Subject: Portable tire bead seater for truck and farm tire fitters

Hello,

Our mobile fitters need a portable tire bead seater: an air tank that is charged from the shop line, carried to the wheel, and dumped between a loose tubeless tire and its rim so that the beads jump onto their seats. We expect to sell 5,000 a year at a middle-market price.

Charged to 7 bar, it must give at least 200 litres of free air, and three quarters of that must be out within half a second of full opening. The gap between bead and rim is often only 20 mm, and the outlet has to rest on the rim's edge while it is fired. One gloved hand opens it, with no more than 100 N.

It rides in a van locker 600 mm long, 450 mm deep and 700 mm high, and one person carries it, so 16 kg empty is the limit. It gets rain, road salt and knocks. Water from the line must drain out without tools.

Shop lines run at 6 to 8 bar. Rate the tank for 10 bar; each one gets a 15 bar water test. The user must be able to read the pressure. The tank must not vent at 8 bar, and must start to vent by itself before 10. Some truck bays have a 12 bar line. The label will forbid it, but if a tank is left on one, it should still stay within 10 bar.

Our depots stock 1/4 inch BSP gauges and quick-coupler plugs, so please use that thread for the small connections. Whatever screws onto the tank's outlet should do so on 1 1/2 inch BSP, tapered male into parallel female to ISO 7.

We will build it in our own sheet-metal, welding and turning shop, and buy forgings in. Our press has only a punch and a die on one straight pull, and can't draw a mandrel out of a part.

Regards,
Product manager, tire service equipment

## Design

**How much air, in what shape**

200 litres of free air at 7 bar needs 200 / 7 = 28.6 litres of tank. I aim for about 33, which gives 230 litres.

The locker settles the shape. At 250 mm diameter, 28.6 litres would fill a plain cylinder 607 mm long, already over the 600 limit before any domed ends. At 400 mm, a handle standing 55 mm off the side makes 455 mm, over the depth. I choose 310 mm diameter and 506 mm overall length, with the outlet at mid-length.

The wall is 2.5 mm steel. At the 15 bar test the hoop stress is 1.5 × 153.75 / 2.5 = 92 MPa, easy for S355. More wall costs mass quickly: the rolled shell alone weighs 6.0 kg, and at 4 mm it would gain 3.5 kg and break the 16 kg limit. The heads are S235, dished to a 270 mm crown and a 55 mm knuckle, which gives about 1.5 × 267.5 × 1.31 / (2 × 2.5) = 105 MPa in the test.

The second head closes the tank, so nobody can reach the root of its weld. I therefore joggle each head's rim inward, so that a 12 mm lip slides into the shell, lines up the two and backs a butt weld through the whole wall. The lip's end turns in, to round the shell as the head is pressed home.

The shell is laser cut flat with its ports, rolled and welded along the back. The heads are blanked and drawn, and their joggle is rolled on a split mandrel. The neck is 1 1/2 inch pipe, saddle-cut and set on the shell. Nothing of it stands inside, so the tank drains through it upside down. A 120 mm pad of the shell's own sheet, bent to its curve, is welded round the neck against knocks on the nozzle. The neck is welded to the shell first. The pad's 57 mm hole clears that 4 mm bead and lets the pad lie on the shell, and a second weld then fills the ring between neck and pad. A third runs all round the pad's rim, so that pad and shell bend as one and no salt water creeps between them. A 3 mm hole in the pad lets the weld's gas out and shows a leak in the water test; it is filled with sealant after coating. Three like bosses carry gauge, safety valve and fill line, and are tapped after welding, when the heat can no longer distort the thread.

**A blow, not a stream**

The mouth must enter a 20 mm gap. A round mouth of 6 cm² would be 27.6 mm inside and 31.6 mm outside, so the barrel flattens from a 42.4 mm tube to 16 by 55 mm. Inside that is 12 by 51 mm, or 604 mm².

With a flow coefficient of 0.7, and the air cooling as it expands, three quarters of a 7 bar charge leaves in 5 × ((8 / 2.75)^0.2 − 1) × 0.0329 / (0.58 × 343 × 0.7 × 0.000604) = 0.47 s. A valve with a 25 mm bore has only 491 mm². It would become the throat and stretch this to 0.57 s, which fails. I take 32 mm, or 804 mm².

A gate valve needs several turns, and would leak the charge away before it was open. A butterfly valve turns a quarter, but leaves its disc in the stream. A ball valve turns a quarter and leaves the bore clear. Mine has a 50 mm chromed brass ball floating between PTFE seats, in a forged brass body and cap; at 5,000 a year the dies are worth having. The stem goes in from inside, so its collar can't blow out. A 4 mm steel lever ends 124 mm from the stem, and one rib on the body stops it both ways.

Shut, the ball laps its seats by 9.7 degrees beyond their inner edges in the direction it turns. The play in the drive takes 2.6 of them, and leaves 7.1, or over 1.5 mm at the stop, for the scatter of a forged stop.

The valve sits on a taper thread at the neck, and the nozzle on another at the valve. A taper thread tightens wherever it likes, yet the lever must face the user and the rim rest must face the rim. The valve's ports are 21.5 mm deep to the floor. The longest male that ISO 7 allows is hand tight at 15 mm, which leaves 2.8 turns, so each joint can be set to any angle between 1.5 and 2.5 turns. A 17 mm port would stop that male after 0.9 turns.

The obvious barrel is one tube flattened over a mandrel, but the press can't draw the mandrel out. I press two like halves from 2 mm S355 and weld them up the flats. The girth stays the same along the barrel, so the blank is a rectangle. A bent strip near the mouth rests on the rim's edge and lets the mouth reach about 21 mm past it.

**Charging, and letting go before ten bar**

Air comes in through a bought plug and elbow and a small ball valve with a 7.5 mm bore. Only the valve's cap is drilled smaller, to 2.5 mm, to hold back a 12 bar line; it is brass, so rust can't close the hole. Filling to 7 bar from an 8 bar line then takes about 35 s, and bleeding a full tank about two minutes. A check valve would save the user a step. The small ball valve also lets him bleed the tank quietly, without a blast, so I prefer it. The price is that he must shut it before he uncouples.

The safety valve must hold at 8 bar and open before 10. Its spring presses a rubber disc on a 5.5 mm lip with 2.85 × 7.7 = 21.9 N, and 21.9 / 23.8 mm² = 0.92 MPa. A plain disc would then creep open: the further 1.25 mm of lift that frees the whole inlet adds 3.6 N, or 1.5 bar, so it would be fully open only at 10.7 bar. So the disc sits in a wider, skirted head that catches the escaping air and pops open. Three 4 mm vents give 37.7 mm² against the inlet's 19.6. The preload is set on a test rig and locked under a snap-on cap.

The gauge is a bought 63 mm unit, glycerine filled against the shock. It reads to 25 bar, so even a tank left on a 12 bar line stays well within its scale.

**Putting it together**

Neck and bosses are welded to the shell, then the pad round the neck, the heads pressed in, the handle added and the girth seams welded; then the bosses are tapped, and the tank is tested and powder coated. The barrel halves are joined, welded into the nozzle base, given their rim rest and coated.

The large valve takes its first seat, then the stem from inside, the ball in the shut position, the second seat and the cap, then lever, washer and dome nut. The small valve's stem goes in after its cap, from outside, under a gland nut. The fill line is screwed together before it goes into its boss, because the small valve has no room to turn beside the shell. The large valve, safety valve and gauge follow, then the nozzle, and last the warning label.

**Against the email**

- Free air at 7 bar: met, 230 litres.
- Three quarters in half a second: 0.47 s by calculation; to be tested. With a flow coefficient under 0.65 it would fail, and the mouth must be wider.
- 20 mm gap: met, the mouth is 16 mm thick. Resting on the rim: the strip does so, but the trials must show that the kick doesn't throw it off; if it does, the strip must be reshaped.
- Opening force: I estimate 7 N m at the stem, or 70 N at 100 mm; to be tested.
- Locker: met, at 506 long, 367 deep over the handle and 638 mm high.
- Mass: met, 14.0 kg. The handle leaves 51 mm for a gloved hand.
- Draining: met, nozzle down with the valve open. The heads' lips hold back a little water, so the tank must be rocked end to end.
- 10 bar rating and 15 bar test: met in the plain shell and heads, at 92 and 105 MPa against yields of 355 and 235. The welds and the shell beside the neck are to be proved by the water test; their life under repeated charges must still be worked out.
- Venting between 8 and 10 bar: it opens at 9.2 bar, set on the rig, but may not shut again until below 8, so the poppet's head must be resized.
- Reading the pressure: met, by the gauge.
- Left on a 12 bar line: met by calculation; to be tested. With 7.5 mm all the way through, I estimate that the tank would settle at about 11 bar, above the rating. With the tank at 10 bar, the 2.5 mm hole passes at most 0.74 × 13 bar × 4.9 mm² = 47, where 0.74 allows for the small pressure drop. The safety valve, once popped open, vents 0.6 × 11 × 19.6 = 129. Even a plain disc, (23.8 − 21.9) / 2.85 = 0.67 mm open, would vent 0.6 × 11 × 11.5 = 76.
- Threads: met for both sizes. The 1 1/2 inch males meet ISO 7: hand tight at 10.5 mm, they need 10.5 + 2.75 × 2.309 = 16.8 mm of useful thread, and have 17. So do the valve's ports: the longest male needs 15 + 2.75 × 2.309 = 21.3 mm, and has 21.5. Corrosion: the steel is coated or plated outside, but the tank's inside and the masked threads are bare; to be tested in salt, and the wall's loss to rust worked out.
- One-pull press: met. Price: not costed.

Some weak spots remain. The kick peaks at (1.27 × 0.9 − 0.1) × 604 = 630 N at 8 bar, and the rim rest doesn't take it, so the user must brace himself, with the tank's belly against his hip. A strap to the wheel would hold the mouth in the bead's way as it jumps. The warning label must show this stance (its print isn't in the model yet), and trials from low pressure up must prove that he can hold the tank at 8 bar. Only friction holds the firing lever shut. A knock could fire a full tank, so the lever needs a latch that the same gloved hand can release. Without the neck's pad, I estimate that a 460 N side knock on the mouth of a full tank would dent the shell. The pad doubles the wall there, and the bending stress falls with the thickness to the power 1.5, so it should take 460 × 2^1.5 = 1300 N. A fall can exceed even that, so its load must be worked out and the pad thickened to suit, then proved by a fall onto the mouth and a water test after it. The gauge, safety valve and fill line stand unguarded, and need a guard unless they survive such falls too.  After venting, the safety valve may reseat as low as 6 bar and waste part of a charge. It would then still vent at 8 bar, which the email forbids, so the poppet's head must be resized until it shuts above that. The tank has no feet, and rolls onto its belly and handle when put down.

The latch is not yet in the model that follows. The latch, the poppet's head, the welds' life, the fall onto the mouth and the trials of the kick and of the 12 bar line hold up the release; whatever the latch needs on the valve's body must be settled before the forging dies are cut.

design.py (build123d, millimetres) builds the pieces and their assembly, and ends with product, the parts list, where each made piece names the folder of its shop programs. Its other words: bodies: what moves as one, the first standing still; joins: how the copies of a body hold; joints: a tree, each at 0 in the pose drawn; holds_by: the pair that keeps a setting, or hand, or load; flexible: thin and springy; stops: copies that meet at the end of a range; springs: their two ends; order: each copy with the way it comes from, and how far; show: about six seconds of the product at work; stands: false if it is held, hung or bolted down; in_place: wound, tied or threaded where it sits; yearly: how many are made in a year; spec: the ratings, loads, sizes and flows of such a product. Part 1 of 2:

FILE: design.py
"""Tire bead seater: a 33 litre air tank with discharge valve and nozzle, fill valve, safety valve and gauge."""
from math import acos, cos, degrees, pi, radians, sin, sqrt, tan
from types import SimpleNamespace as Sizes

from build123d import *


# Threads. ISO 7 pipe threads: a taper male (R) tightens in a parallel port (Rp) over PTFE tape, clear of the port's floor
# gauge: where it is hand tight; useful: with all of the wrenching allowance; engaged: as drawn, within 1.5 to 2.5 turns past hand tight
PIPE_LARGE = Sizes(d=47.8, pitch=2.309, core=44.85, gauge=10.5, useful=17, engaged=14)  # 1 1/2 inch; ISO 7 allows a gauge of 10.4 to 15
PIPE_SMALL = Sizes(d=13.16, pitch=1.337, core=11.45, gauge=6, useful=10, engaged=8.5)  # 1/4 inch
TAPER = 1 / 16
BREAK = 0.5  # chamfer on turned edges
RELIEF = 1.6  # width of a thread relief, in pitches
RUN_OUT, TAP_LEAD = 1.5, 2.5  # room for a cut thread's run-out, and a tap's lead, in pitches
DRAFT = 3  # forgings

# Tank
TANK_R, TANK_LENGTH, SHELL_LENGTH = 155, 506, 316
WALL = 2.5
CROWN_R, KNUCKLE_R = 270, 55
LIP, LIP_PLAY, STEP_R = 12, 0.2, 4  # the head's rim is joggled into the shell, and backs a butt weld through the whole wall
NOSE_R, NOSE_ANGLE = 12, 25  # the lip's end turns in, and rounds the shell as it is pressed home
WELD_WIDTH, WELD_HEIGHT, WELD_Z = 10, 1.5, 3  # the girth weld's bead
PIPE_D = 48.3
NECK_BORE, NECK_HEIGHT = 40.9, 46
PAD_D, PAD_VENT_D, NECK_BEAD = 120, 3, 4  # the neck's pad is cut from the shell's sheet, and clears the bead round the neck's foot
BOSS_D, BOSS_HEIGHT, BOSS_X, FILL_ANGLE = 20, 13, 100, 43  # three like bosses; the fill line clears the shell for a hose's socket and the fingers on it
SPIGOT_D, BOSS_LENGTH, BOSS_THREAD = 17, 17, 13
WELD_PLAY = 1  # on the diameter: ports close up as the shell is rolled
HANDLE_LENGTH, HANDLE_WIDTH, HANDLE_SPLAY = 145, 25, 10
HANDLE_T, HANDLE_HEIGHT, HANDLE_R = 4, 55, 8  # room for a gloved hand
LABEL_WIDTH, LABEL_FROM, LABEL_ARC, LABEL_T = 250, 17, 68, 0.2

# Nozzle
BASE_D, BASE_LENGTH, BASE_SHOULDER, BASE_CHAMFER = 50.8, 56, 19, 2.5
BASE_BORE, SOCKET_DEPTH = 38.1, 10
BARREL_D, BARREL_LENGTH, BARREL_ROUND, BARREL_FLAT = 42.4, 175, 55, 28
BARREL_WALL, ROOT_GAP = 2, 0.3  # the gap lets the barrel's seams weld through the whole wall
MOUTH_THICK, MOUTH_WIDE, MOUTH_R, NOZZLE_TURN = 16, 55, 5, -28
REST_T, REST_SHELF, REST_LIP, REST_ANGLE, REST_R, REST_BELOW = 2.5, 11, 10, 45, 2.5, 22
REST_WIDTH, REST_CORNER = 44, 3

# Ball valves: the flow runs along z, the stem points to -y; heights count from the ball's centre
# Levers and stops are sized for 150 N on the large grip (15 N m) and 100 N on the small one (4 N m);
# the large stem for 15 N m, the small one for 1 N m, four times its ball's friction
DISCHARGE = Sizes(
    port=PIPE_LARGE, half=43.5, sides=8, flats=55, nut=17.5, end_d=59, waist_d=53, body_d=57, band_d=60, shoulder=17, band=-10, joint=24.5,
    forged_cap=True, blend=2, boss_d=22, boss_top=44.5, lug_reach=16.5, lug_top=48,
    lever_z=45, head_w=23, lever_w=18.5, lever_end=124, crank_x=18, crank=13, crank_angle=45, bend_r=3.5,
    tab_x=15, tab_drop=10, grip_from=25, grip_wall=2,
    lug=5, lever_t=4,
    screw=Sizes(d=8, pitch=1.25), washer_d=15, washer_hole=8.4, washer_t=0.8, nut_flats=13, nut_t=6.4, nut_height=16, nut_depth=9.6,
    port_depth=13.5, port_floor=21.5, relief_d=48,  # the thread ends in a relief down to the floor, which lies clear of the cap's own thread
    bore=32, cap_bore=32, ball_d=50, ball_w=38, slot=8.2, slot_floor=18,  # the shut ball laps its seats by more than the drive's play and the forged stop's scatter
    seat_d=40, seat_front=17, seat_back=20, recess=14, flare=2, cavity_top=10, cap_thread=Sizes(d=54, pitch=1.5), land=2.5,
    stem_d=14, stem_flats=8.5, stem_top=58.8, collar_d=17, collar_z=25.5, collar_t=2, thrust_t=1, gland=None,
    ring=Sizes(bore=11.5, cord=1.5, groove=2), rings=(33, 38), lead_d=15, lead_angle=14)  # O-rings squeezed 17 %
FILL = Sizes(
    port=PIPE_SMALL, half=22, sides=6, flats=17, nut=10.5, end_d=16, waist_d=16, body_d=17.2, band_d=18.4, shoulder=5.5, band=-4, joint=9.5,
    forged_cap=False, blend=0.8, boss_top=16, lug_reach=9.4, lug_top=21,
    lever_z=18, lever_w=10, lever_end=60, crank_x=12, crank=10, crank_angle=45, bend_r=2.5,
    tab_x=9.5, tab_drop=0, grip_from=16, grip_wall=1,
    lug=6, lever_t=2.5, head_w=12, boss_d=12,
    screw=Sizes(d=5, pitch=0.8), washer_d=10, washer_hole=5.3, washer_t=0.6, nut_flats=8, nut_t=4, nut_height=10, nut_depth=6,
    port_depth=11, port_floor=13, relief_d=None, bore=7.5, ball_d=13, ball_w=10, slot=3.2, slot_floor=4.5,
    cap_bore=2.5,  # restricts a 12 bar line to less than the safety valve vents
    seat_d=11, seat_front=4.2, seat_back=6.8, recess=4, flare=0, cavity_top=2.5, cap_thread=Sizes(d=15, pitch=0.75), land=1.2,
    stem_d=6, stem_flats=3.5, stem_top=26.5, collar_d=8, collar_z=10, collar_t=1, thrust_t=1, gland=Sizes(d=9, pitch=0.75),
    ring=Sizes(bore=4.5, cord=1, groove=1.4), rings=(8.3,), lead_d=6.8, lead_angle=30)  # O-ring squeezed 25 %
# The large stem goes in from inside; the small one from outside, under a gland nut whose head is tightened on the boss
GLAND_HEAD, GLAND_SLOT, GLAND_SLOT_DEPTH, WASHER_TEETH, TAB_TAPER, TAB_TAPER_LENGTH = 1.5, 1.5, 0.8, 16, 1, 6
STEM_PLAY, SLOT_PLAY, END_PLAY, COLLAR_PLAY, LEVER_PLAY, CLAMP_GAP, HEAD_ROOM = 0.1, 0.2, 0.3, 0.4, 0.3, 0.5, 1.5
STEM_FLOAT, LAND_PLAY = 0.2, 0.5
SQUEEZE = 0.04  # of each PTFE seat, once the cap is tight on the body's mouth: 0.11 along the bore for both

# Safety valve: heights count from the underside of its hexagon
SV_FLATS, SV_HEX, SV_VENT_D, SV_VENT_Z, SV_TIP = 14, 6.5, 4, 3, 33
SV_VENTS = 3  # on every other flat, together nearly twice the inlet
SV_BREATHER_D, SV_BREATHER_Z = 3, 13.5  # one above each vent: the spring's chamber breathes under the cap and out of its top
SV_FLOOR, SV_RIDGE_D, SV_RIDGE_Z, SV_TOP_D, SV_TOP = 0.5, 13.8, 9.5, 13, 22.5
SV_INLET, SV_SEAT, SEAL_D, SEAL_LAND, SEAL_ROOT_D = 5, 2.2, 5.5, 0.2, 6.6  # the seat's raised lip
SV_BORE, SEAT_FIT, SEAT_LENGTH, SEAT_FLANGE_D, SEAT_FLANGE_T = 7, 0.04, 5, 8.5, 0.7
# Full thread runs SV_SPARE below the adjuster's setting; screwed home into the tap's lead, it leaves 1.5 of lift or more, of 1.45 needed
SV_THREAD, SV_LIFT, SV_SPARE = Sizes(d=10, pitch=0.75), 3.6, 1.2
DISC_D, DISC_T, DISC_SQUEEZE, SKIRT = 7, 1.5, 0.2, 0.3  # air caught inside the poppet's skirt pops it open
POPPET_D, POPPET_HEAD, POPPET_GUIDE_D, POPPET_STEM_D = 8.9, 2.8, 5.8, 3.9  # the head lets less air by than the breathers let out
# 2.85 N/mm x (7.5 + 0.2) mm = 21.9 N on the lip's 23.8 mm2: the disc leaves it at 0.92 MPa; air under the head then opens the whole inlet
SPRING_WIRE, SPRING_D, SPRING_COILS, SPRING_FREE, SPRING_FITTED = 1, 8.6, 7, 22, 14.5
ADJUSTER_LENGTH, ADJUSTER_FLATS, ADJUSTER_HEAD, LOCK_FLATS, LOCK_T = 7.5, 7, 2, 12, 2
COVER_D, COVER_HEIGHT, COVER_DRAFT, COVER_R = 18, 22.5, 1, 4.5
COVER_TOP, COVER_BORE, COVER_HOLE, BEAD_D, BEAD_WIDTH, BEAD_LENGTH = 1.5, 14, 8, 13.2, 1, 4

# Bought fittings and gauge
ELBOW_W, ELBOW_R, ELBOW_EDGE_R, ELBOW_DROP, ELBOW_REACH, FILL_X, SHOWING = 14, 6, 4, 10, 15, 40, 2.5
FITTING_BORE = 7.5
PLUG_FLATS, PLUG_HEX, PLUG_COLLAR_D, PLUG_D, PLUG_NOSE, PLUG_STEP, PLUG_GROOVE = 14, 6, 12.5, 11, 21, 10, 14.5  # series 20 quick coupler
GAUGE_D, GAUGE_CASE_D, GAUGE_FRONT, GAUGE_BACK, DIAL_D, DIAL_Z, GAUGE_SWEEP = 71, 66, 17, 16, 60, 9, 270
GAUGE_HEIGHT, SOCKET_FLATS, BEZEL_R, DIAL_T, WINDOW_T, WINDOW_Z = 46, 14, 4, 1, 2, 15.5
DIAL_SCREWS, DIAL_SCREW_D, BAR_SCALE_R, PSI_SCALE_R, TICK, LONG_TICK = [(-5, -15), (5, -15)], 4.4, 21, 21.5, 2.5, 4.5

AXIS_Z = TANK_R + WELD_HEIGHT
BOSS_TOP = TANK_R + BOSS_HEIGHT
SHANK = PIPE_SMALL.engaged + SHOWING  # of every 1/4 inch fitting
GLAND_Z = FILL.collar_z + FILL.collar_t + FILL.thrust_t
GLAND_LENGTH = FILL.boss_top - GLAND_Z
GLAND_TAP = GLAND_LENGTH + 2 * BREAK
DISC_Z = SV_SEAT - DISC_SQUEEZE
POPPET_Z = DISC_Z - SKIRT
SPRING_Z = POPPET_Z + POPPET_HEAD
ADJUSTER_Z = SPRING_Z + SPRING_FITTED
SV_THREAD_END = ADJUSTER_Z - SV_SPARE - TAP_LEAD * SV_THREAD.pitch  # the tap's tip
UP = (Align.CENTER, Align.CENTER, Align.MIN)
DOWN = (Align.CENTER, Align.CENTER, Align.MAX)


def core(thread):
    """A nut thread's core diameter, as its tapping drill."""
    return getattr(thread, "core", round(20 * (thread.d - thread.pitch)) / 20)


def root(thread):
    """The diameter of a bolt thread's relief and lead-in."""
    return round(thread.d - 1.4 * thread.pitch, 1)


def revolved(points, mode=Mode.ADD, blend=0):
    """Revolves an outline of (diameter, z) about z; blend rounds all corners but the first and last two."""
    with BuildSketch(Plane.XZ) as outline:
        Polygon(*[(d / 2, z) for d, z in points], align=None)
        if blend:
            fillet(outline.vertices().filter_by(lambda p: points[1][1] < p.Y < points[-2][1]), blend)
    revolve(outline.sketch, Axis.Z, mode=mode)


def prism(flats, sides, z, height, taper=0, turn=0):
    """A hexagon or octagon for a spanner, with corners on the x axis unless it is turned."""
    with BuildSketch(Plane.XY.offset(z)) as outline:
        RegularPolygon(flats / 2, sides, major_radius=False, rotation=turn)
    extrude(outline.sketch, height, taper=taper)


def male(thread, tip, shoulder):
    """Outline of a bolt thread that points down: lead-in, thread and relief."""
    lead, relief = (thread.d - root(thread)) / 2, shoulder - RELIEF * thread.pitch
    return [(root(thread), tip), (thread.d, tip + lead), (thread.d, relief), (root(thread), relief), (root(thread), shoulder)]


def taper_d(pipe, length):
    """A taper thread's diameter at this length from its tip."""
    return round(pipe.d + TAPER * (length - pipe.gauge), 3)


def taper(pipe, tip, length):
    """Outline of a taper thread that points down: lead-in, thread and the cone that wedges in the port."""
    # Up to a turn past the gauge plane it is drawn at the major diameter; a full-profile insert cuts the taper there
    lead = (pipe.d - root(pipe)) / 2
    return [(root(pipe), tip), (pipe.d, tip + lead), (pipe.d, tip + pipe.gauge + pipe.pitch), (taper_d(pipe, length), tip + length)]


def nut_outline(flats, low, high):
    """Outline that cuts a hexagon's corners back at 30 degrees on both faces."""
    rise = 0.1 * flats * tan(radians(30))
    return [(flats - 0.2, low), (1.2 * flats - 0.2, low + rise), (1.2 * flats - 0.2, high - rise), (flats - 0.2, high)]


def strip(points, radius, t, width):
    """A bent strip along a centre line in the xz plane; radius is the inside one."""
    with BuildSketch(Plane.XZ) as side:
        with BuildLine():
            FilletPolyline(*points, radius=radius + t / 2)
        trace(line_width=t)
    extrude(side.sketch, width / 2, both=True)


# ---- Tank

PORTS = [(0, 0, NECK_BORE - WELD_PLAY), (-BOSS_X, 0, SPIGOT_D), (BOSS_X, 0, SPIGOT_D), (0, FILL_ANGLE, SPIGOT_D)]  # x, angle to the front, diameter


def port(x, angle, radius):
    return Pos(x, 0, 0) * Rot(angle, 0, 0) * Pos(0, 0, radius)


def make_shell():
    with BuildPart() as shell:  # its lengthwise weld lies at the back, and is dressed flush inside for the heads' lips
        with BuildSketch(Plane.YZ):
            Circle(TANK_R)
            Circle(TANK_R - WALL, mode=Mode.SUBTRACT)
        extrude(amount=SHELL_LENGTH / 2, both=True)
        for x, angle, d in PORTS:
            with Locations(port(x, angle, TANK_R)):
                Hole((d + WELD_PLAY) / 2, depth=4 * WALL)
    return shell.part


def head_line():
    """The head's outside as (radius, z), from its lip to its crown; z = 0 at the shell's end, which seats in the joggle."""
    apex, step = (TANK_LENGTH - SHELL_LENGTH) / 2, WALL + LIP_PLAY
    swing = degrees(acos(1 - step / (2 * STEP_R + WALL)))
    knuckle = degrees(acos((TANK_R - KNUCKLE_R) / (CROWN_R - KNUCKLE_R)))
    dish = CROWN_R - (CROWN_R - KNUCKLE_R) * sin(radians(knuckle))
    tip = (TANK_R - step - NOSE_R * (1 - cos(radians(NOSE_ANGLE))), -LIP)
    with BuildLine() as outside:
        edge = JernArc(tip, Vector(0, 1).rotate(Axis.Z, -NOSE_ANGLE), NOSE_R, NOSE_ANGLE)
        edge = Line(edge @ 1, (TANK_R - step, -sqrt(STEP_R ** 2 - (STEP_R - LIP_PLAY) ** 2)))
        edge = JernArc(edge @ 1, edge % 1, STEP_R, -swing)
        edge = JernArc(edge @ 1, edge % 1, STEP_R + WALL, swing)
        edge = Line(edge @ 1, (TANK_R, apex - dish))
        edge = JernArc(edge @ 1, edge % 1, KNUCKLE_R, knuckle)
        TangentArc(edge @ 1, (0, apex), tangent=edge % 1)
    return outside.wire()


def make_head():
    with BuildPart() as head:
        with BuildSketch(Plane.XZ):
            with BuildLine():
                add(head_line())
                offset(amount=WALL, side=Side.LEFT)
            make_face()
        revolve(axis=Axis.Z)
    return head.part


def make_girth_weld():
    """Weld metal: it fills the groove between the shell's end and the joggle, and stands proud as a band."""
    low, high = WELD_Z - WELD_WIDTH / 2, WELD_Z + WELD_WIDTH / 2
    with BuildPart() as weld:
        with BuildSketch(Plane.XZ):
            with BuildLine():
                Polyline((TANK_R, low), (TANK_R, 0), (TANK_R - WALL, 0), (TANK_R - WALL, high), (TANK_R, high))
                ThreePointArc((TANK_R, high), (TANK_R + WELD_HEIGHT, WELD_Z), (TANK_R, low))
            make_face()
        revolve(axis=Axis.Z)
        add(make_head(), mode=Mode.SUBTRACT)
    return weld.part


PIPE_END = taper(PIPE_LARGE, 0, PIPE_LARGE.gauge + (PIPE_D - PIPE_LARGE.d) / TAPER)  # the cone runs out in the pipe


NECK_LENGTH = NECK_HEIGHT + TANK_R - sqrt(TANK_R ** 2 - PIPE_D ** 2 / 4) + BREAK  # before its saddle is cut


def make_neck():
    """Its saddle sits on the shell all round, and nothing stands inside: upside down, the tank drains through it."""
    with BuildPart() as neck:
        revolved([(NECK_BORE, 0), *PIPE_END, (PIPE_D, NECK_LENGTH), (NECK_BORE, NECK_LENGTH)])
        with Locations((0, 0, NECK_HEIGHT + TANK_R)):
            Cylinder(TANK_R, 2 * PIPE_D, rotation=(0, 90, 90), mode=Mode.SUBTRACT)
    return neck.part


def make_neck_pad():
    """Bent to the shell, it doubles the wall round the neck; a second weld fills the ring between them, and a small hole lets its gas out."""
    with BuildPart() as pad:
        with BuildSketch(Plane.YZ):
            Circle(TANK_R + WALL)
            Circle(TANK_R, mode=Mode.SUBTRACT)
        extrude(amount=PAD_D, both=True)
        with Locations((0, 0, TANK_R)):
            Cylinder(PAD_D / 2, PAD_D, mode=Mode.INTERSECT)
            Hole((PIPE_D + WELD_PLAY) / 2 + NECK_BEAD)
        with Locations((PAD_D / 3, 0, TANK_R)):
            Hole(PAD_VENT_D / 2)
    return pad.part


BOSS_FOOT = BOSS_HEIGHT - BOSS_LENGTH
BOSS_OUTLINE = [(SPIGOT_D, BOSS_FOOT), (SPIGOT_D, 0), (BOSS_D, 0), (BOSS_D, BOSS_HEIGHT - 1), (BOSS_D - 2, BOSS_HEIGHT)]


def make_boss():
    with BuildPart() as boss:
        revolved([(0, BOSS_FOOT), *BOSS_OUTLINE, (0, BOSS_HEIGHT)])
        with Locations((0, 0, BOSS_HEIGHT)):
            CounterBoreHole(core(PIPE_SMALL) / 2, PIPE_SMALL.d / 2, BOSS_THREAD)
    return boss.part


HANDLE_TOP = HANDLE_HEIGHT - HANDLE_T / 2
HANDLE_FOOT = HANDLE_T / 2 * sin(radians(HANDLE_SPLAY))
HANDLE_CORNER = (HANDLE_LENGTH - HANDLE_T) / 2
HANDLE_SPAN = HANDLE_CORNER + (HANDLE_TOP - HANDLE_FOOT) * tan(radians(HANDLE_SPLAY))


def make_handle():
    with BuildPart() as handle:
        strip([(-HANDLE_SPAN, HANDLE_FOOT), (-HANDLE_CORNER, HANDLE_TOP), (HANDLE_CORNER, HANDLE_TOP), (HANDLE_SPAN, HANDLE_FOOT)],
              HANDLE_R, HANDLE_T, HANDLE_WIDTH)
    return handle.part


def make_label():
    with BuildPart() as label:
        with BuildSketch(Plane.XY):
            with Locations((0, TANK_R + LABEL_T / 2)):
                Rectangle(LABEL_WIDTH, LABEL_T)
        revolve(axis=Axis.X, revolution_arc=LABEL_ARC)
    return label.part


# ---- Nozzle

BASE_THREAD = [*PIPE_END, (PIPE_D, BASE_SHOULDER), (BASE_D, BASE_SHOULDER)]
BASE_TOP = [(BASE_D, BASE_LENGTH - 2 * BASE_CHAMFER), (BASE_D - 2 * BASE_CHAMFER, BASE_LENGTH)]


def make_nozzle_base():
    with BuildPart() as base:
        revolved([(BASE_BORE, 0), *BASE_THREAD, *BASE_TOP, (BASE_BORE, BASE_LENGTH)])
        with Locations((0, 0, BASE_LENGTH)):
            Hole((BARREL_D + WELD_PLAY) / 2, SOCKET_DEPTH)
    return base.part


def barrel_form(inset, past=0):
    """The barrel's outside, or what lies inset within it: round, then flattening with the same girth; it may run past both ends."""
    taper, steps, sections = BARREL_LENGTH - BARREL_ROUND - BARREL_FLAT, 6, []
    with BuildPart(mode=Mode.PRIVATE) as form:
        for k in range(steps + 1):
            flat = (1 - cos(pi * k / steps)) / 2
            thick, wide, corner = (a + flat * (b - a) - 2 * inset for a, b in
                                   ((BARREL_D, MOUTH_THICK), (BARREL_D, MOUTH_WIDE), (BARREL_D - 0.1, 2 * MOUTH_R)))
            with BuildSketch(Plane.XY.offset(BARREL_ROUND + taper * k / steps), mode=Mode.PRIVATE) as section:
                RectangleRounded(thick, wide, corner / 2)
            sections.append(section.sketch)
        loft(sections)
        extrude(sections[0], -BARREL_ROUND - past)
        extrude(sections[-1], BARREL_FLAT + past)
    return form.part


def make_barrel():
    """One of the barrel's two like halves. Their butt seams run up the flats, and are dressed flush."""
    with BuildPart() as barrel:
        add(barrel_form(0))
        add(barrel_form(BARREL_WALL), mode=Mode.SUBTRACT)
        split(bisect_by=Plane.ZX.offset(ROOT_GAP / 2))
    return barrel.part


def make_rim_rest():
    lip = Vector(REST_SHELF, 0) + Vector(REST_LIP, 0).rotate(Axis.Z, REST_ANGLE)
    with BuildPart() as rest:
        strip([(0, 0), (REST_SHELF, 0), lip], REST_R, REST_T, REST_WIDTH)
        fillet(rest.edges().filter_by(lambda e: abs(e.length - REST_T) < 0.01).group_by(Axis.X)[-1], REST_CORNER)
    return rest.part


# ---- Ball valves, in two sizes

def stem_plane(height):
    return Plane.XZ.offset(height)


def mouth(v):
    """The body's end, on which the cap's shoulder is tightened."""
    return -v.joint

def valve_forging(v):
    """The body's outside, parted through both its axes."""
    nut, step, cone = v.half - v.nut, (v.body_d - v.waist_d) / 2, (v.band_d - v.body_d) / 2
    corners = v.flats / cos(pi / v.sides) + 0.2
    with BuildPart() as spanner_end:
        prism(v.flats, v.sides, nut - step, v.nut + step, turn=90)
        revolved([(0, nut - step), (v.waist_d - 1, nut - step), (corners, nut + step / 2), (corners, v.half - BREAK),
                  (v.end_d, v.half), (0, v.half)], Mode.INTERSECT)
    with BuildPart() as forging:
        revolved([(0, mouth(v)), (v.band_d, mouth(v)), (v.band_d, v.band - cone), (v.body_d, v.band), (v.body_d, v.shoulder - step),
                  (v.waist_d, v.shoulder + step), (v.waist_d, nut + step), (0, nut + step)], blend=v.blend)
        with BuildSketch(stem_plane(0)):
            Circle(v.boss_d / 2)
        extrude(amount=v.boss_top)
        fillet(forging.edges(Select.NEW), v.blend)
        add(spanner_end.part)
        with BuildSketch(Plane.YZ):  # rib whose end stops the lever both ways
            with Locations((-v.lug_top / 2, -v.lug_reach / 2)):
                RectangleRounded(v.lug_top, v.lug_reach, v.blend)
        extrude(amount=v.lug / 2, both=True, taper=DRAFT)
    return forging.part


def port_bore(v):
    """Outline of a valve end's pipe thread and its relief or run-out, from the end inward."""
    end, floor, beyond = v.half - v.port_depth, v.half - v.port_floor, v.relief_d or core(v.port)
    return [(v.port.d, v.half), (v.port.d, end), (beyond, end), (beyond, floor), (v.bore, floor)]


def cavity(v):
    """Outline of the ball's room and the seat's recess, whose rim may flare to clear the ball."""
    rim, flare = v.seat_d + 2 * v.flare, [(v.seat_d, v.recess + v.flare)] if v.flare else []
    return [(core(v.cap_thread), v.cavity_top), (rim + 1, v.recess), (rim, v.recess), *flare, (v.seat_d, v.seat_back), (v.bore, v.seat_back)]


def cap_thread_start(v):
    return mouth(v) + v.land + RUN_OUT * v.cap_thread.pitch


def cap_thread_end(v):
    return RELIEF * v.cap_thread.pitch - v.recess


def mouth_bore(v):
    """Outline of the counterbore that clears the cap's land and its thread's run-out."""
    return [(v.cap_thread.d + LAND_PLAY, mouth(v)), (v.cap_thread.d + LAND_PLAY, cap_thread_start(v))]


def lead_length(v):
    """Of the cone that leads the O-rings into the stem's bore."""
    return (v.lead_d - v.stem_d) / 2 / tan(radians(v.lead_angle))


def thrust_top(v):
    return v.collar_z + v.collar_t + v.thrust_t

def make_valve_body(v):
    with BuildPart() as body:
        add(valve_forging(v))
        revolved([(0, mouth(v)), *mouth_bore(v), (v.cap_thread.d, cap_thread_start(v)), (v.cap_thread.d, cap_thread_end(v)),
                  (core(v.cap_thread), cap_thread_end(v)), *cavity(v), *port_bore(v)[::-1], (0, v.half)], Mode.SUBTRACT)
        with Locations(stem_plane(v.boss_top)):
            Cylinder(v.boss_d / 2 + HEAD_ROOM, v.lever_z, align=UP, mode=Mode.SUBTRACT)
            Hole(v.stem_d / 2, v.boss_top)
        if v.gland:  # room for the collar and the gland nut, and the lead-in from outside
            with Locations(stem_plane(v.boss_top)):
                Hole(core(v.gland) / 2, v.boss_top - v.collar_z + STEM_FLOAT)
                Hole(v.gland.d / 2, GLAND_TAP)
            with Locations(stem_plane(v.collar_z - STEM_FLOAT)):
                Cone(v.stem_d / 2, v.lead_d / 2, lead_length(v), align=DOWN, mode=Mode.SUBTRACT)
        else:  # the thrust washer's seat, and the lead-in from inside
            with Locations(stem_plane(thrust_top(v))):
                Cylinder((v.collar_d + COLLAR_PLAY) / 2, thrust_top(v), align=DOWN, mode=Mode.SUBTRACT)
                Cone(v.lead_d / 2, v.stem_d / 2, lead_length(v), align=UP, mode=Mode.SUBTRACT)
    return body.part


def cap_spigot(v):
    """Outline of the cap's thread. It runs out in a plain land: a relief would notch the wall round the port."""
    return [*male(v.cap_thread, v.recess, v.joint)[:2], (v.cap_thread.d, v.joint)]


def cap_corners(v):
    """Outline that turns a hexagon bar's corners down to the body's band at the shoulder."""
    nut = nut_outline(v.flats, v.half - v.nut, v.half)
    return [(v.band_d, v.joint), (v.band_d, v.half - v.nut), *nut[1:]]


def make_valve_cap(v):
    """z as in the body, turned over: the spigot points down, the pipe thread up."""
    with BuildPart() as cap:
        if v.forged_cap:
            prism(v.flats, v.sides, v.half - v.nut, v.nut, taper=DRAFT / 2)
            with Locations((0, 0, v.joint)):
                Cylinder(v.band_d / 2, v.half - v.nut - v.joint, align=UP)
        else:
            prism(v.flats, v.sides, v.joint, v.half - v.joint)
            revolved([(0, v.joint), *cap_corners(v), (0, v.half)], Mode.INTERSECT)
        revolved([(0, v.recess), *cap_spigot(v), (0, v.joint)])
        revolved([(0, v.recess), *cavity(v)[2:-1], (v.cap_bore, v.seat_back), (v.cap_bore, v.half - v.port_floor),
                  *port_bore(v)[-2::-1], (0, v.half)], Mode.SUBTRACT)
    return cap.part


def make_ball(v):
    with BuildPart() as ball:
        Sphere(v.ball_d / 2)
        Box(2 * v.ball_d, 2 * v.ball_d, v.ball_w, mode=Mode.INTERSECT)
        Hole(v.bore / 2)
        with BuildSketch(stem_plane(v.slot_floor)):
            Rectangle(v.ball_d, v.slot)
        extrude(amount=v.ball_d, mode=Mode.SUBTRACT)
    return ball.part


def make_seat(v):
    with BuildPart() as seat:
        revolved([(v.bore, v.seat_front), (v.seat_d, v.seat_front), (v.seat_d, v.seat_back), (v.bore, v.seat_back)])
        Sphere(v.ball_d / 2 - SQUEEZE, mode=Mode.SUBTRACT)
    return seat.part


def stem_outline(v):
    d, tip, collar, shoulder = v.stem_d - STEM_PLAY, v.slot_floor + END_PLAY, v.collar_z + v.collar_t, v.lever_z + v.lever_t - CLAMP_GAP
    screw = [(size, -z) for size, z in male(v.screw, -v.stem_top, -shoulder)]
    return [(d, tip), (d, v.collar_z), (v.collar_d, v.collar_z), (v.collar_d, collar), (d, collar), (d, shoulder), *screw[::-1]]


def make_stem(v):
    """The lever's flats run along x, the tongue along y."""
    with BuildPart() as stem:
        revolved([(0, v.slot_floor + END_PLAY), *stem_outline(v), (0, v.stem_top)])
        with BuildSketch(Plane.XY.offset(v.lever_z)):
            with GridLocations(0, v.stem_flats + v.stem_d, 1, 2):
                Rectangle(v.stem_d, v.stem_d)
        extrude(amount=v.stem_top, mode=Mode.SUBTRACT)
        with BuildSketch(Plane.XY):
            with GridLocations(v.slot - SLOT_PLAY + v.stem_d, 0, 2, 1):
                Rectangle(v.stem_d, v.stem_d)
        extrude(amount=tongue_top(v), mode=Mode.SUBTRACT)
        for z in v.rings:
            with BuildSketch(Plane.XY.offset(z)):
                Circle(v.stem_d / 2)
                Circle(v.ring.bore / 2, mode=Mode.SUBTRACT)
            extrude(amount=v.ring.groove / 2, both=True, mode=Mode.SUBTRACT)
    return stem.part


def tongue_top(v):
    return v.ball_d / 2 + END_PLAY


def make_o_ring(v):
    with BuildPart() as ring:
        Torus((v.ring.bore + v.ring.cord) / 2, v.ring.cord / 2)
    return ring.part


def make_thrust_washer(v):
    with BuildPart() as washer:
        Cylinder(v.collar_d / 2, v.thrust_t, align=DOWN)
        Hole(v.stem_d / 2)
    return washer.part


def make_gland_nut():
    top = GLAND_LENGTH + GLAND_HEAD
    with BuildPart() as gland:
        revolved([(0, 0), *male(FILL.gland, 0, GLAND_LENGTH), (FILL.boss_d, GLAND_LENGTH), (FILL.boss_d, top), (0, top)])
        Hole(FILL.stem_d / 2)
        with Locations((0, 0, top)):  # slot for a forked driver
            Box(2 * FILL.boss_d, GLAND_SLOT, GLAND_SLOT_DEPTH, align=DOWN, mode=Mode.SUBTRACT)
    return gland.part


def lever_line(v):
    """The lever's centre line, from the stem to the centre of its round end."""
    low, high = v.lever_t / 2, v.lever_t / 2 + v.crank
    return [(0, low), (v.crank_x, low), (v.crank_x + v.crank / tan(radians(v.crank_angle)), high), (v.lever_end - v.lever_w / 2, high)]


def lever_corners(v, end, tab):
    """The lever's outline as (x, y, radius), from its stop tab at x = -tab to its round end."""
    head, arm, stop, r = v.head_w / 2, v.lever_w / 2, v.lug / 2, v.lever_t / 2
    grip_end = [(end, -arm, arm - 0.1), (end, arm, arm - 0.1)]
    if v.tab_drop:  # a bent tab meets the rib when open; an ear when shut, left flat as it lies too near the hole to bend
        ear = v.lug_reach - BREAK
        return [(-head, stop, r / 2), (-head, -head, head - 1), (stop, -head, r / 2), (stop, -ear, r / 2), (head, -ear, r), (head, -head, r),
                (v.crank_x - v.bend_r, -arm, r), *grip_end, (head + 4, arm, 2 * r), (head, head, 2 * r), (-tab, head, 0), (-tab, stop, 0)]
    ear = stop + 2 * v.lever_t  # two flat ears meet one post
    return [(-head, stop, r), (-head, -head, head), (stop, -head, r), (stop, -tab, r), (ear, -tab, r), (ear, -arm, r), *grip_end,
            (ear, arm, 2 * r), (-stop, ear, 2 * r), (-tab, ear, r), (-tab, stop, r)]


def make_lever(v):
    line, tab = lever_line(v), v.tab_x + v.lever_t / 2
    start = [(-tab, -v.tab_drop), (-tab, v.lever_t / 2)] if v.tab_drop else [(-v.tab_x, v.lever_t / 2)]
    corners = lever_corners(v, v.lever_end, v.tab_x + v.lever_t * bool(v.tab_drop))
    with BuildPart() as lever:
        strip([*start, *line[1:3], (v.lever_end + 1, line[3][1])], v.bend_r, v.lever_t, 2 * v.head_w)
        with BuildSketch():
            with BuildLine():
                FilletPolyline(*[c[:2] for c in corners], radius=[c[2] for c in corners], close=True)
            make_face()
        extrude(amount=2 * v.crank, both=True, mode=Mode.INTERSECT)
        with BuildSketch():  # hole for the stem's flats
            Circle((v.stem_d - STEM_PLAY + LEVER_PLAY) / 2)
            Rectangle(2 * v.stem_d, v.stem_flats + LEVER_PLAY, mode=Mode.INTERSECT)
        extrude(amount=v.lever_t, mode=Mode.SUBTRACT)
        if v.tab_drop:  # the tab tapers, so that it bears at its root
            tip = lever.faces().sort_by(Axis.Z)[0]
            chamfer(tip.edges().filter_by(Axis.X), TAB_TAPER, TAB_TAPER_LENGTH, reference=tip)
    return lever.part


def make_grip(v):
    line, wide, thick = lever_line(v), v.lever_w + 2 * v.grip_wall, v.lever_t + 2 * v.grip_wall
    with BuildPart() as grip:
        with Locations((line[3][0], 0, line[3][1])):
            Cylinder(wide / 2, thick)
        strip(line[1:], v.bend_r - v.grip_wall, thick, wide)
        split(bisect_by=Plane.YZ.offset(v.grip_from))
        fillet(grip.edges().filter_by(lambda e: abs(e.center().Y) > wide / 2 - 0.01 or e.center().X > v.lever_end)
               .filter_by(Axis.Z, reverse=True), v.grip_wall)
        add(make_lever(v), mode=Mode.SUBTRACT)
    return grip.part


def make_washer(v):
    with BuildPart() as washer:
        Cylinder(v.washer_d / 2, v.washer_t, align=UP)
        Hole(v.washer_hole / 2)
        with PolarLocations(v.washer_d / 2, WASHER_TEETH):  # the twisted teeth are drawn pressed flat
            Box(v.washer_d / 4, v.washer_t / 2, v.washer_t, align=UP, mode=Mode.SUBTRACT)
    return washer.part


def make_dome_nut(v):
    dome = 0.475 * v.nut_flats
    with BuildPart() as nut:
        prism(v.nut_flats, 6, 0, v.nut_t)
        revolved([(0, 0), *nut_outline(v.nut_flats, 0, v.nut_t), (0, v.nut_t)], Mode.INTERSECT)
        Cylinder(dome, v.nut_height - dome, align=UP)
        with Locations((0, 0, v.nut_height - dome)):
            Sphere(dome, arc_size1=0, align=UP)
        Cylinder(v.screw.d / 2, v.nut_depth, align=UP, mode=Mode.SUBTRACT)
    return nut.part


# ---- Safety valve

SV_OUTLINE = [*nut_outline(SV_FLATS, 0, SV_HEX), (SV_TOP_D, SV_HEX), (SV_TOP_D, SV_RIDGE_Z), (SV_RIDGE_D, SV_RIDGE_Z),
              (SV_RIDGE_D, SV_RIDGE_Z + BREAK), (SV_TOP_D, SV_RIDGE_Z + 2), (SV_TOP_D, SV_TOP)]
SV_HOLES = [(SV_VENT_D, SV_VENT_Z, SV_FLATS / 2), (SV_BREATHER_D, SV_BREATHER_Z, SV_TOP_D / 2)]  # diameter, height, radius of the face


def make_safety_body():
    with BuildPart() as body:
        prism(SV_FLATS, 6, 0, SV_TOP)
        revolved([(0, 0), *SV_OUTLINE, (0, SV_TOP)], Mode.INTERSECT)
        revolved([(0, -SHANK), *taper(PIPE_SMALL, -SHANK, SHANK), (0, 0)])
        with Locations((0, 0, SV_TOP)):
            CounterBoreHole(SV_BORE / 2, core(SV_THREAD) / 2, SV_TOP - SV_FLOOR)
            Hole(SV_THREAD.d / 2, SV_TOP - SV_THREAD_END)
        for d, z, radius in SV_HOLES:
            with PolarLocations(0, SV_VENTS), Locations(Pos(0, -radius, z) * Rot(90, 0, 0)):
                Hole(d / 2, radius)
    return body.part


SEAT_FOOT, SEAT_STEP = SV_FLOOR - SEAT_LENGTH, SV_FLOOR + SEAT_FLANGE_T
SEAT_SHANK = [(SV_BORE - BREAK, SEAT_FOOT), (SV_BORE + SEAT_FIT, SEAT_FOOT + 2 * BREAK), (SV_BORE + SEAT_FIT, SV_FLOOR), (SEAT_FLANGE_D, SV_FLOOR)]
SEAT_LIP = [(SEAT_FLANGE_D, SEAT_STEP), (SEAL_ROOT_D, SEAT_STEP), (SEAL_D + SEAL_LAND, SV_SEAT)]
SEAT_MOUTH = [(SEAL_D - SEAL_LAND, SV_SEAT), (SV_INLET, SV_SEAT - BREAK)]


def make_safety_seat():
    with BuildPart() as seat:
        revolved([(SV_INLET, SEAT_FOOT), *SEAT_SHANK, *SEAT_LIP, *SEAT_MOUTH])
    return seat.part


POPPET_OUTLINE = [(POPPET_D, POPPET_Z), (POPPET_D, SPRING_Z), (POPPET_GUIDE_D, SPRING_Z), (POPPET_GUIDE_D, ADJUSTER_Z - SV_LIFT),
                  (POPPET_STEM_D, ADJUSTER_Z - SV_LIFT), (POPPET_STEM_D, SV_TIP - BREAK), (POPPET_STEM_D - 2 * BREAK, SV_TIP)]


def make_poppet():
    with BuildPart() as poppet:
        revolved([(0, POPPET_Z), *POPPET_OUTLINE, (0, SV_TIP)])
        with Locations((0, 0, POPPET_Z)):
            Cylinder(DISC_D / 2, SKIRT + DISC_T, align=UP, mode=Mode.SUBTRACT)
    return poppet.part


def make_sealing_disc():
    with BuildPart() as disc:
        Cylinder(DISC_D / 2, DISC_T, align=UP)
    return disc.part


def make_spring():
    with BuildPart() as spring:
        Cylinder(SPRING_D / 2, SPRING_FITTED, align=UP)
        Hole(SPRING_D / 2 - SPRING_WIRE)
    return spring.part


def make_adjuster():
    with BuildPart() as adjuster:
        Cylinder(SV_THREAD.d / 2, ADJUSTER_LENGTH, align=UP)
        chamfer(adjuster.edges().filter_by(GeomType.CIRCLE), BREAK)
        Hole((POPPET_STEM_D + STEM_PLAY) / 2)
        with Locations((0, 0, ADJUSTER_LENGTH)), GridLocations(0, ADJUSTER_FLATS + SV_THREAD.d, 1, 2):  # flats for a spanner
            Box(SV_THREAD.d, SV_THREAD.d, ADJUSTER_HEAD, align=DOWN, mode=Mode.SUBTRACT)
    return adjuster.part


def make_lock_nut():
    with BuildPart() as nut:
        prism(LOCK_FLATS, 6, 0, LOCK_T)
        Cylinder(SV_TOP_D / 2, LOCK_T, align=UP, mode=Mode.INTERSECT)
        Hole(SV_THREAD.d / 2)
    return nut.part


def make_safety_cap():
    """Two short beads snap under the body's ridge as the skirt goes oval; their 45 degree backs let it pull off for setting."""
    ramp = (COVER_BORE - BEAD_D) / 2
    bead, roof, slope = SV_RIDGE_Z - SV_HEX, COVER_HEIGHT - COVER_TOP, 2 * tan(radians(COVER_DRAFT))
    with BuildPart() as cap:
        with BuildSketch():
            Circle(COVER_D / 2)
        extrude(amount=COVER_HEIGHT, taper=COVER_DRAFT)
        fillet(cap.edges().sort_by(Axis.Z)[-1], COVER_R)
        revolved([(0, 0), (COVER_BORE, 0), (BEAD_D, bead - ramp - BEAD_WIDTH), (BEAD_D, bead - ramp), (COVER_BORE, bead),
                  (COVER_BORE - slope * (roof - bead), roof), (0, roof)], Mode.SUBTRACT)
        with BuildSketch():
            Circle(COVER_BORE / 2)
            Rectangle(COVER_D, BEAD_LENGTH, mode=Mode.SUBTRACT)
        extrude(amount=bead, mode=Mode.SUBTRACT)
        fillet(cap.edges().filter_by_position(Axis.Z, roof - 0.1, roof + 0.1).filter_by(GeomType.CIRCLE), COVER_R - COVER_TOP)
        Hole(COVER_HOLE / 2)
    return cap.part


# ---- Bought fittings and gauge: their taper threads are drawn parallel

ELBOW_END = FILL_X - FILL.half + PIPE_SMALL.engaged
ELBOW_FOOT = -ELBOW_DROP - SHANK


def make_elbow():
    half = ELBOW_W / 2
    with BuildPart() as elbow:
        with BuildSketch(Plane.XZ) as side:
            Polygon((-half, -ELBOW_DROP), (half, -ELBOW_DROP), (half, -half), (ELBOW_REACH, -half), (ELBOW_REACH, half), (-half, half), align=None)
            fillet(side.vertices().group_by(Axis.X)[0].sort_by(Axis.Y)[-1], ELBOW_R)
        extrude(amount=half, both=True)
        fillet(elbow.edges().filter_by(Plane.XZ).filter_by(lambda e: e.center().X < ELBOW_REACH - 0.1 and e.center().Z > 0.1 - ELBOW_DROP), ELBOW_EDGE_R)
        for d, mode in ((PIPE_SMALL.d, Mode.ADD), (FITTING_BORE, Mode.SUBTRACT)):
            Cylinder(d / 2, -ELBOW_FOOT, align=DOWN, mode=mode)
            with Locations(Plane.YZ):
                Cylinder(d / 2, ELBOW_END, align=UP, mode=mode)
        Sphere(FITTING_BORE / 2 + 0.2, mode=Mode.SUBTRACT)
    return elbow.part


def make_coupler_plug():
    nose = PLUG_HEX + PLUG_NOSE
    with BuildPart() as plug:
        prism(PLUG_FLATS, 6, 0, PLUG_HEX)
        revolved([(0, 0), *nut_outline(PLUG_FLATS, 0, PLUG_HEX), (0, PLUG_HEX)], Mode.INTERSECT)
        revolved([(0, -SHANK), (PIPE_SMALL.d, -SHANK), (PIPE_SMALL.d, 0), (PLUG_COLLAR_D, 0), (PLUG_COLLAR_D, nose - PLUG_STEP - 1.5),
                  (PLUG_D, nose - PLUG_STEP), (PLUG_D, nose - BREAK), (PLUG_D - 2 * BREAK, nose), (0, nose)])
        with Locations((0, 0, nose - PLUG_GROOVE)):  # groove for the coupler's balls
            Torus(PLUG_COLLAR_D / 2 + BREAK, 2, mode=Mode.SUBTRACT)
        Hole(FITTING_BORE / 2)
    return plug.part


def make_gauge_case():
    # The gauge faces +z and its socket points to -y; Bourdon tube and movement stay undrawn
    with BuildPart() as case:
        with Locations((0, 0, GAUGE_FRONT)):
            Cylinder(GAUGE_D / 2, GAUGE_FRONT - DIAL_Z, align=DOWN)
            Cylinder(GAUGE_CASE_D / 2, GAUGE_FRONT + GAUGE_BACK, align=DOWN)
        rims = case.edges().filter_by(GeomType.CIRCLE).group_by(Axis.Z)
        fillet(rims[0] + rims[-1], BEZEL_R)
        with Locations((0, 0, GAUGE_FRONT)):
            Hole(DIAL_D / 2, GAUGE_FRONT - DIAL_Z + DIAL_T)
        chamfer(case.edges().group_by(Axis.Z)[-1].sort_by(SortBy.RADIUS)[0], 1)
        with Locations((0, 0, DIAL_Z)), Locations(*DIAL_SCREWS):
            Cylinder(DIAL_SCREW_D / 2, 2 * DIAL_T)
        add(make_gauge_socket(), mode=Mode.SUBTRACT)
    return case.part


def make_gauge_socket():
    with BuildPart() as socket:
        with BuildSketch(stem_plane(GAUGE_HEIGHT - SHOWING)):
            RegularPolygon(SOCKET_FLATS / 2, 6, major_radius=False)
        extrude(amount=DIAL_D / 2 + SHOWING - GAUGE_HEIGHT)
        with Locations(stem_plane(GAUGE_HEIGHT + PIPE_SMALL.engaged)):
            Cylinder(PIPE_SMALL.d / 2, SHANK, align=DOWN)
            Hole(1.5, PIPE_SMALL.engaged)
    return socket.part


def make_gauge_dial():
    """Two engraved scales: 0 to 25 bar inside, 0 to 350 psi outside."""
    zero, psi_sweep = 90 + GAUGE_SWEEP / 2, GAUGE_SWEEP * 350 / (25 * 14.5)
    with BuildPart() as dial:
        Cylinder(DIAL_D / 2, DIAL_T, align=DOWN)
        with BuildSketch():
            for length, bar_ticks, psi_ticks in ((TICK, 51, 36), (LONG_TICK, 6, 8)):
                with PolarLocations(BAR_SCALE_R - length / 2, bar_ticks, zero, -GAUGE_SWEEP, endpoint=True):
                    Rectangle(length, 0.15 * length)
                with PolarLocations(PSI_SCALE_R + length / 2, psi_ticks, zero, -psi_sweep, endpoint=True):
                    Rectangle(length, 0.15 * length)
        extrude(amount=-0.3, mode=Mode.SUBTRACT)
        Hole(1)
        with Locations(*DIAL_SCREWS):
            Hole(DIAL_SCREW_D / 2)
    return dial.part


def make_gauge_pointer():
    with BuildPart() as pointer:
        with BuildSketch(Plane.XY.offset(1.5)):
            Polygon((24, -0.3), (24, 0.3), (-5, 1.3), (-6, 2.6), (-11, 2.6), (-11, -2.6), (-6, -2.6), (-5, -1.3), align=None)
            Circle(3)
        extrude(amount=0.5)
        with Locations((0, 0, -1)):
            Cylinder(0.95, 3.5, align=UP)
    return pointer.part


def make_gauge_window():
    with BuildPart() as window:
        Cylinder(DIAL_D / 2, WINDOW_T, align=DOWN)
    return window.part


# ---- Places

TANK = Pos(0, 0, AXIS_Z)
ENDS = [TANK * Rot(0, turn, 0) * Pos(0, 0, SHELL_LENGTH / 2) for turn in (-90, 90)]
NECK_TOP = TANK_R + NECK_HEIGHT
VALVE = TANK * Pos(0, 0, NECK_TOP - PIPE_LARGE.engaged + DISCHARGE.half)
NOZZLE = VALVE * Pos(0, 0, DISCHARGE.half - PIPE_LARGE.engaged) * Rot(0, 0, NOZZLE_TURN)  # its port has a turn to spare, so it can be wrenched to any angle

BARREL = NOZZLE * Pos(0, 0, BASE_LENGTH - SOCKET_DEPTH)
FILL_BOSS = TANK * port(0, FILL_ANGLE, TANK_R)
ELBOW = FILL_BOSS * Pos(0, 0, BOSS_HEIGHT + SHOWING + ELBOW_DROP)
FILL_VALVE = ELBOW * Location(Plane((FILL_X, 0, 0), x_dir=(0, -1, 0), z_dir=(1, 0, 0)))
SAFETY = TANK * port(BOSS_X, 0, BOSS_TOP + SHOWING) * Rot(0, 0, -40)
GAUGE = TANK * port(-BOSS_X, 0, BOSS_TOP + GAUGE_HEIGHT) * Rot(90, 0, 0)
STEM = VALVE * Rot(90, 0, 0)  # shut
FILL_STEM = FILL_VALVE * Rot(90, 0, 0) * Rot(0, 0, 90)  # open
OVER = Rot(0, 180, 0)

if __name__ == "__main__":
    D, F = DISCHARGE, FILL
    head, girth_weld, boss, seat, fill_seat = make_head(), make_girth_weld(), make_boss(), make_seat(D), make_seat(F)
    barrel = make_barrel()
    assembly = Compound(children=[
        TANK * make_shell(),  # Shell-1
        *[end * head for end in ENDS],  # Head
        *[end * girth_weld for end in ENDS],  # Girth weld

        TANK * Pos(0, 0, NECK_TOP) * OVER * make_neck(),  # Neck-1
        TANK * make_neck_pad(),  # Neck pad-1
        *[TANK * port(x, 0, TANK_R) * boss for x in (-BOSS_X, BOSS_X)],  # Boss
        FILL_BOSS * boss,  # Fill boss-1
        TANK * port(0, 90, TANK_R) * make_handle(),  # Handle-1
        TANK * Rot(180 + LABEL_FROM, 0, 0) * make_label(),  # Label-1
        VALVE * make_valve_body(D),  # Discharge body-1
        VALVE * Rot(0, 0, 180 / D.sides) * OVER * make_valve_cap(D),  # Discharge cap-1
        *[VALVE * side * seat for side in (Rot(), OVER)],  # Discharge seat
        VALVE * Rot(0, 90, 0) * make_ball(D),  # Discharge ball-1
        STEM * make_stem(D),  # Discharge stem-1
        STEM * Pos(0, 0, thrust_top(D)) * make_thrust_washer(D),  # Discharge thrust washer-1
        *[STEM * Pos(0, 0, z) * make_o_ring(D) for z in D.rings],  # O-ring
        STEM * Pos(0, 0, D.lever_z) * make_lever(D),  # Discharge lever-1
        STEM * Pos(0, 0, D.lever_z) * make_grip(D),  # Discharge grip-1
        STEM * Pos(0, 0, D.lever_z + D.lever_t) * make_washer(D),  # Washer M8-1
        STEM * Pos(0, 0, D.lever_z + D.lever_t + D.washer_t) * make_dome_nut(D),  # Dome nut M8-1
        NOZZLE * make_nozzle_base(),  # Nozzle base-1
        *[BARREL * Rot(0, 0, turn) * barrel for turn in (0, 180)],  # Barrel
        BARREL * Pos(-MOUTH_THICK / 2, 0, BARREL_LENGTH - REST_BELOW) * Rot(0, 0, 180) * make_rim_rest(),  # Rim rest-1
        ELBOW * make_elbow(),  # Elbow-1
        FILL_VALVE * make_valve_body(F),  # Fill body-1
        FILL_VALVE * Rot(0, 0, 90) * OVER * make_valve_cap(F),  # Fill cap-1
        *[FILL_VALVE * side * fill_seat for side in (Rot(), OVER)],  # Fill seat
        FILL_VALVE * make_ball(F),  # Fill ball-1
        FILL_STEM * make_stem(F),  # Fill stem-1
        FILL_STEM * Pos(0, 0, F.rings[0]) * make_o_ring(F),  # Small O-ring-1
        FILL_STEM * Pos(0, 0, thrust_top(F)) * make_thrust_washer(F),  # Fill thrust washer-1
        FILL_STEM * Pos(0, 0, GLAND_Z) * make_gland_nut(),  # Gland nut-1
        FILL_STEM * Pos(0, 0, F.lever_z) * make_lever(F),  # Fill lever-1
        FILL_STEM * Pos(0, 0, F.lever_z) * make_grip(F),  # Fill grip-1
        FILL_STEM * Pos(0, 0, F.lever_z + F.lever_t) * make_washer(F),  # Washer M5-1
        FILL_STEM * Pos(0, 0, F.lever_z + F.lever_t + F.washer_t) * make_dome_nut(F),  # Dome nut M5-1
        FILL_VALVE * Pos(0, 0, F.half + SHOWING) * make_coupler_plug(),  # Coupler plug-1
        SAFETY * make_safety_body(),  # Safety body-1
        SAFETY * make_safety_seat(),  # Safety seat-1
        SAFETY * make_poppet(),  # Poppet-1
        SAFETY * Pos(0, 0, DISC_Z) * make_sealing_disc(),  # Sealing disc-1
        SAFETY * Pos(0, 0, SPRING_Z) * make_spring(),  # Spring-1
        SAFETY * Pos(0, 0, ADJUSTER_Z) * make_adjuster(),  # Adjuster-1
        SAFETY * Pos(0, 0, SV_TOP) * make_lock_nut(),  # Lock nut-1
        SAFETY * Pos(0, 0, SV_HEX) * make_safety_cap(),  # Safety cap-1
        GAUGE * make_gauge_case(),  # Gauge case-1
        GAUGE * make_gauge_socket(),  # Gauge socket-1
        GAUGE * Pos(0, 0, DIAL_Z) * make_gauge_dial(),  # Gauge dial-1
        GAUGE * Pos(0, 0, DIAL_Z) * Rot(0, 0, 90 + GAUGE_SWEEP / 2) * make_gauge_pointer(),  # Gauge pointer-1
        GAUGE * Pos(0, 0, WINDOW_Z) * make_gauge_window(),  # Gauge window-1
    ])


def at(place, x=0, y=0, z=0):
    return [round(c, 3) for c in (place * Pos(x, y, z)).position]


def way(place, x=0, y=0, z=1):
    return [round(c, 5) for c in (place * Pos(x, y, z)).position - place.position]


def thread(size, start, end, is_male=True, axis=(0, 0, 1)):
    return {"male": is_male, "d": size.d, "pitch": size.pitch, "from": [start * c for c in axis], "to": [end * c for c in axis]}


def made(name, material, finish, **more):
    return {name: {"folder": name.lower().replace(" ", "_"), "material": material, "finish": finish, **more}}


def put(place, travel, *copies, z=1):
    return [{"put": [copy], "from": way(place, z=z), "travel": travel} for copy in copies]


def valve_pieces(name, v, grip_colour):
    pipe = thread(v.port, v.half, v.half - v.port_depth, False)
    gland = [thread(v.gland, v.boss_top, v.boss_top - GLAND_TAP, False, (0, -1, 0))] if v.gland else []
    return {
        **made(f"{name} body", "brass CW617N", "brass", threads=[pipe, thread(v.cap_thread, cap_thread_start(v), cap_thread_end(v), False), *gland]),
        **made(f"{name} cap", "brass CW617N" if v.forged_cap else "brass C360", "brass", threads=[pipe, thread(v.cap_thread, v.recess, v.joint - v.land)]),
        **made(f"{name} seat", "PTFE", "white plastic"),
        **made(f"{name} ball", "brass C360", "chrome"),
        **made(f"{name} stem", "brass C360", "brass", threads=[thread(v.screw, v.stem_top, v.lever_z + v.lever_t - CLAMP_GAP)]),
        f"{name} thrust washer": {"bought": f"PTFE washer {v.stem_d} x {v.collar_d} x {v.thrust_t}", "material": "PTFE", "finish": "white plastic", "grams": v.thrust_t / 6},
        **made(f"{name} lever", "structural steel S355", "zinc steel"),  # the cold-forming grade S355MC
        **made(f"{name} grip", "TPE", f"{grip_colour} plastic"),
        f"Washer M{v.screw.d}": {"bought": f"serrated lock washer DIN 6798 A {v.washer_hole}", "material": "steel", "finish": "zinc steel", "grams": v.screw.d ** 2 / 100},
        f"Dome nut M{v.screw.d}": {"bought": f"DIN1587 M{v.screw.d}", "finish": "chrome"}}


def turning(name, v):
    return [f"{name} {piece}-1" for piece in ("ball", "stem", "lever", "grip")] + [f"Washer M{v.screw.d}-1", f"Dome nut M{v.screw.d}-1"]


def valve_steps(name, v, valve, stem, *rings):
    """A ball valve's order of assembly."""
    sealed = f"@{name} spindle"
    from_inside = [] if v.gland else [{"put": [sealed], "path": [way(stem, z=-(v.slot_floor + v.stem_top) / 2), way(valve, z=-2 * v.half)]}]
    return {"group": f"{name} valve", "steps": [
        {"group": f"{name} spindle", "steps": [
            {"put": [f"{name} stem-1"]}, *put(stem, v.stem_top, f"{name} thrust washer-1"), *put(stem, v.stem_top, *rings, z=-1 if v.gland else 1)]},
        {"put": [f"{name} body-1"]}, *put(valve, 2 * v.half, f"{name} seat-1", z=-1), *from_inside,
        *put(valve, 2 * v.half, f"{name} ball-1", f"{name} seat-2", f"{name} cap-1", z=-1),
        *(put(stem, v.stem_top, sealed, "Gland nut-1") if v.gland else []),
        # the grip is moulded on, not slid on
        {"group": f"{name} handle", "steps": [{"put": [f"{name} lever-1"]}, *put(stem * Rot(0, 90, 0), v.lever_end, f"{name} grip-1")]},
        *put(stem, v.stem_top, f"@{name} handle", *turning(name, v)[-2:])]}


YELLOW, BLACK = "#fcb426 paint", "black paint"
GAUGE_UNIT = "pressure gauge 63 mm, 0-25 bar, glycerine filled, R1/4 bottom entry"
GAUGE_COPIES = [f"Gauge {piece}-1" for piece in ("case", "socket", "dial", "pointer", "window")]
CHARGED = GAUGE_SWEEP * 8 / 25  # the pointer at 8 bar

product = {
    "name": "Tire bead seater",
    "yearly": 5000,
    "pieces": {
        **made("Shell", "structural steel S355", YELLOW),  # 62 MPa at 1 MPa; 96 MPa beside the padded neck under a 150 N knock on the nozzle
        **made("Head", "mild steel S235", YELLOW),  # 65 MPa beside the girth weld at 1 MPa
        "Girth weld": {"bought": "MIG wire ER70S-6, as laid in one girth seam", "material": "steel", "finish": YELLOW, "grams": 120},
        **made("Neck", "mild steel S235", YELLOW, threads=[thread(PIPE_LARGE, 0, PIPE_LARGE.useful)]),
        **made("Neck pad", "structural steel S355", YELLOW),
        **made("Boss", "mild steel S235", YELLOW, threads=[thread(PIPE_SMALL, BOSS_HEIGHT, BOSS_HEIGHT - BOSS_THREAD, False)]),
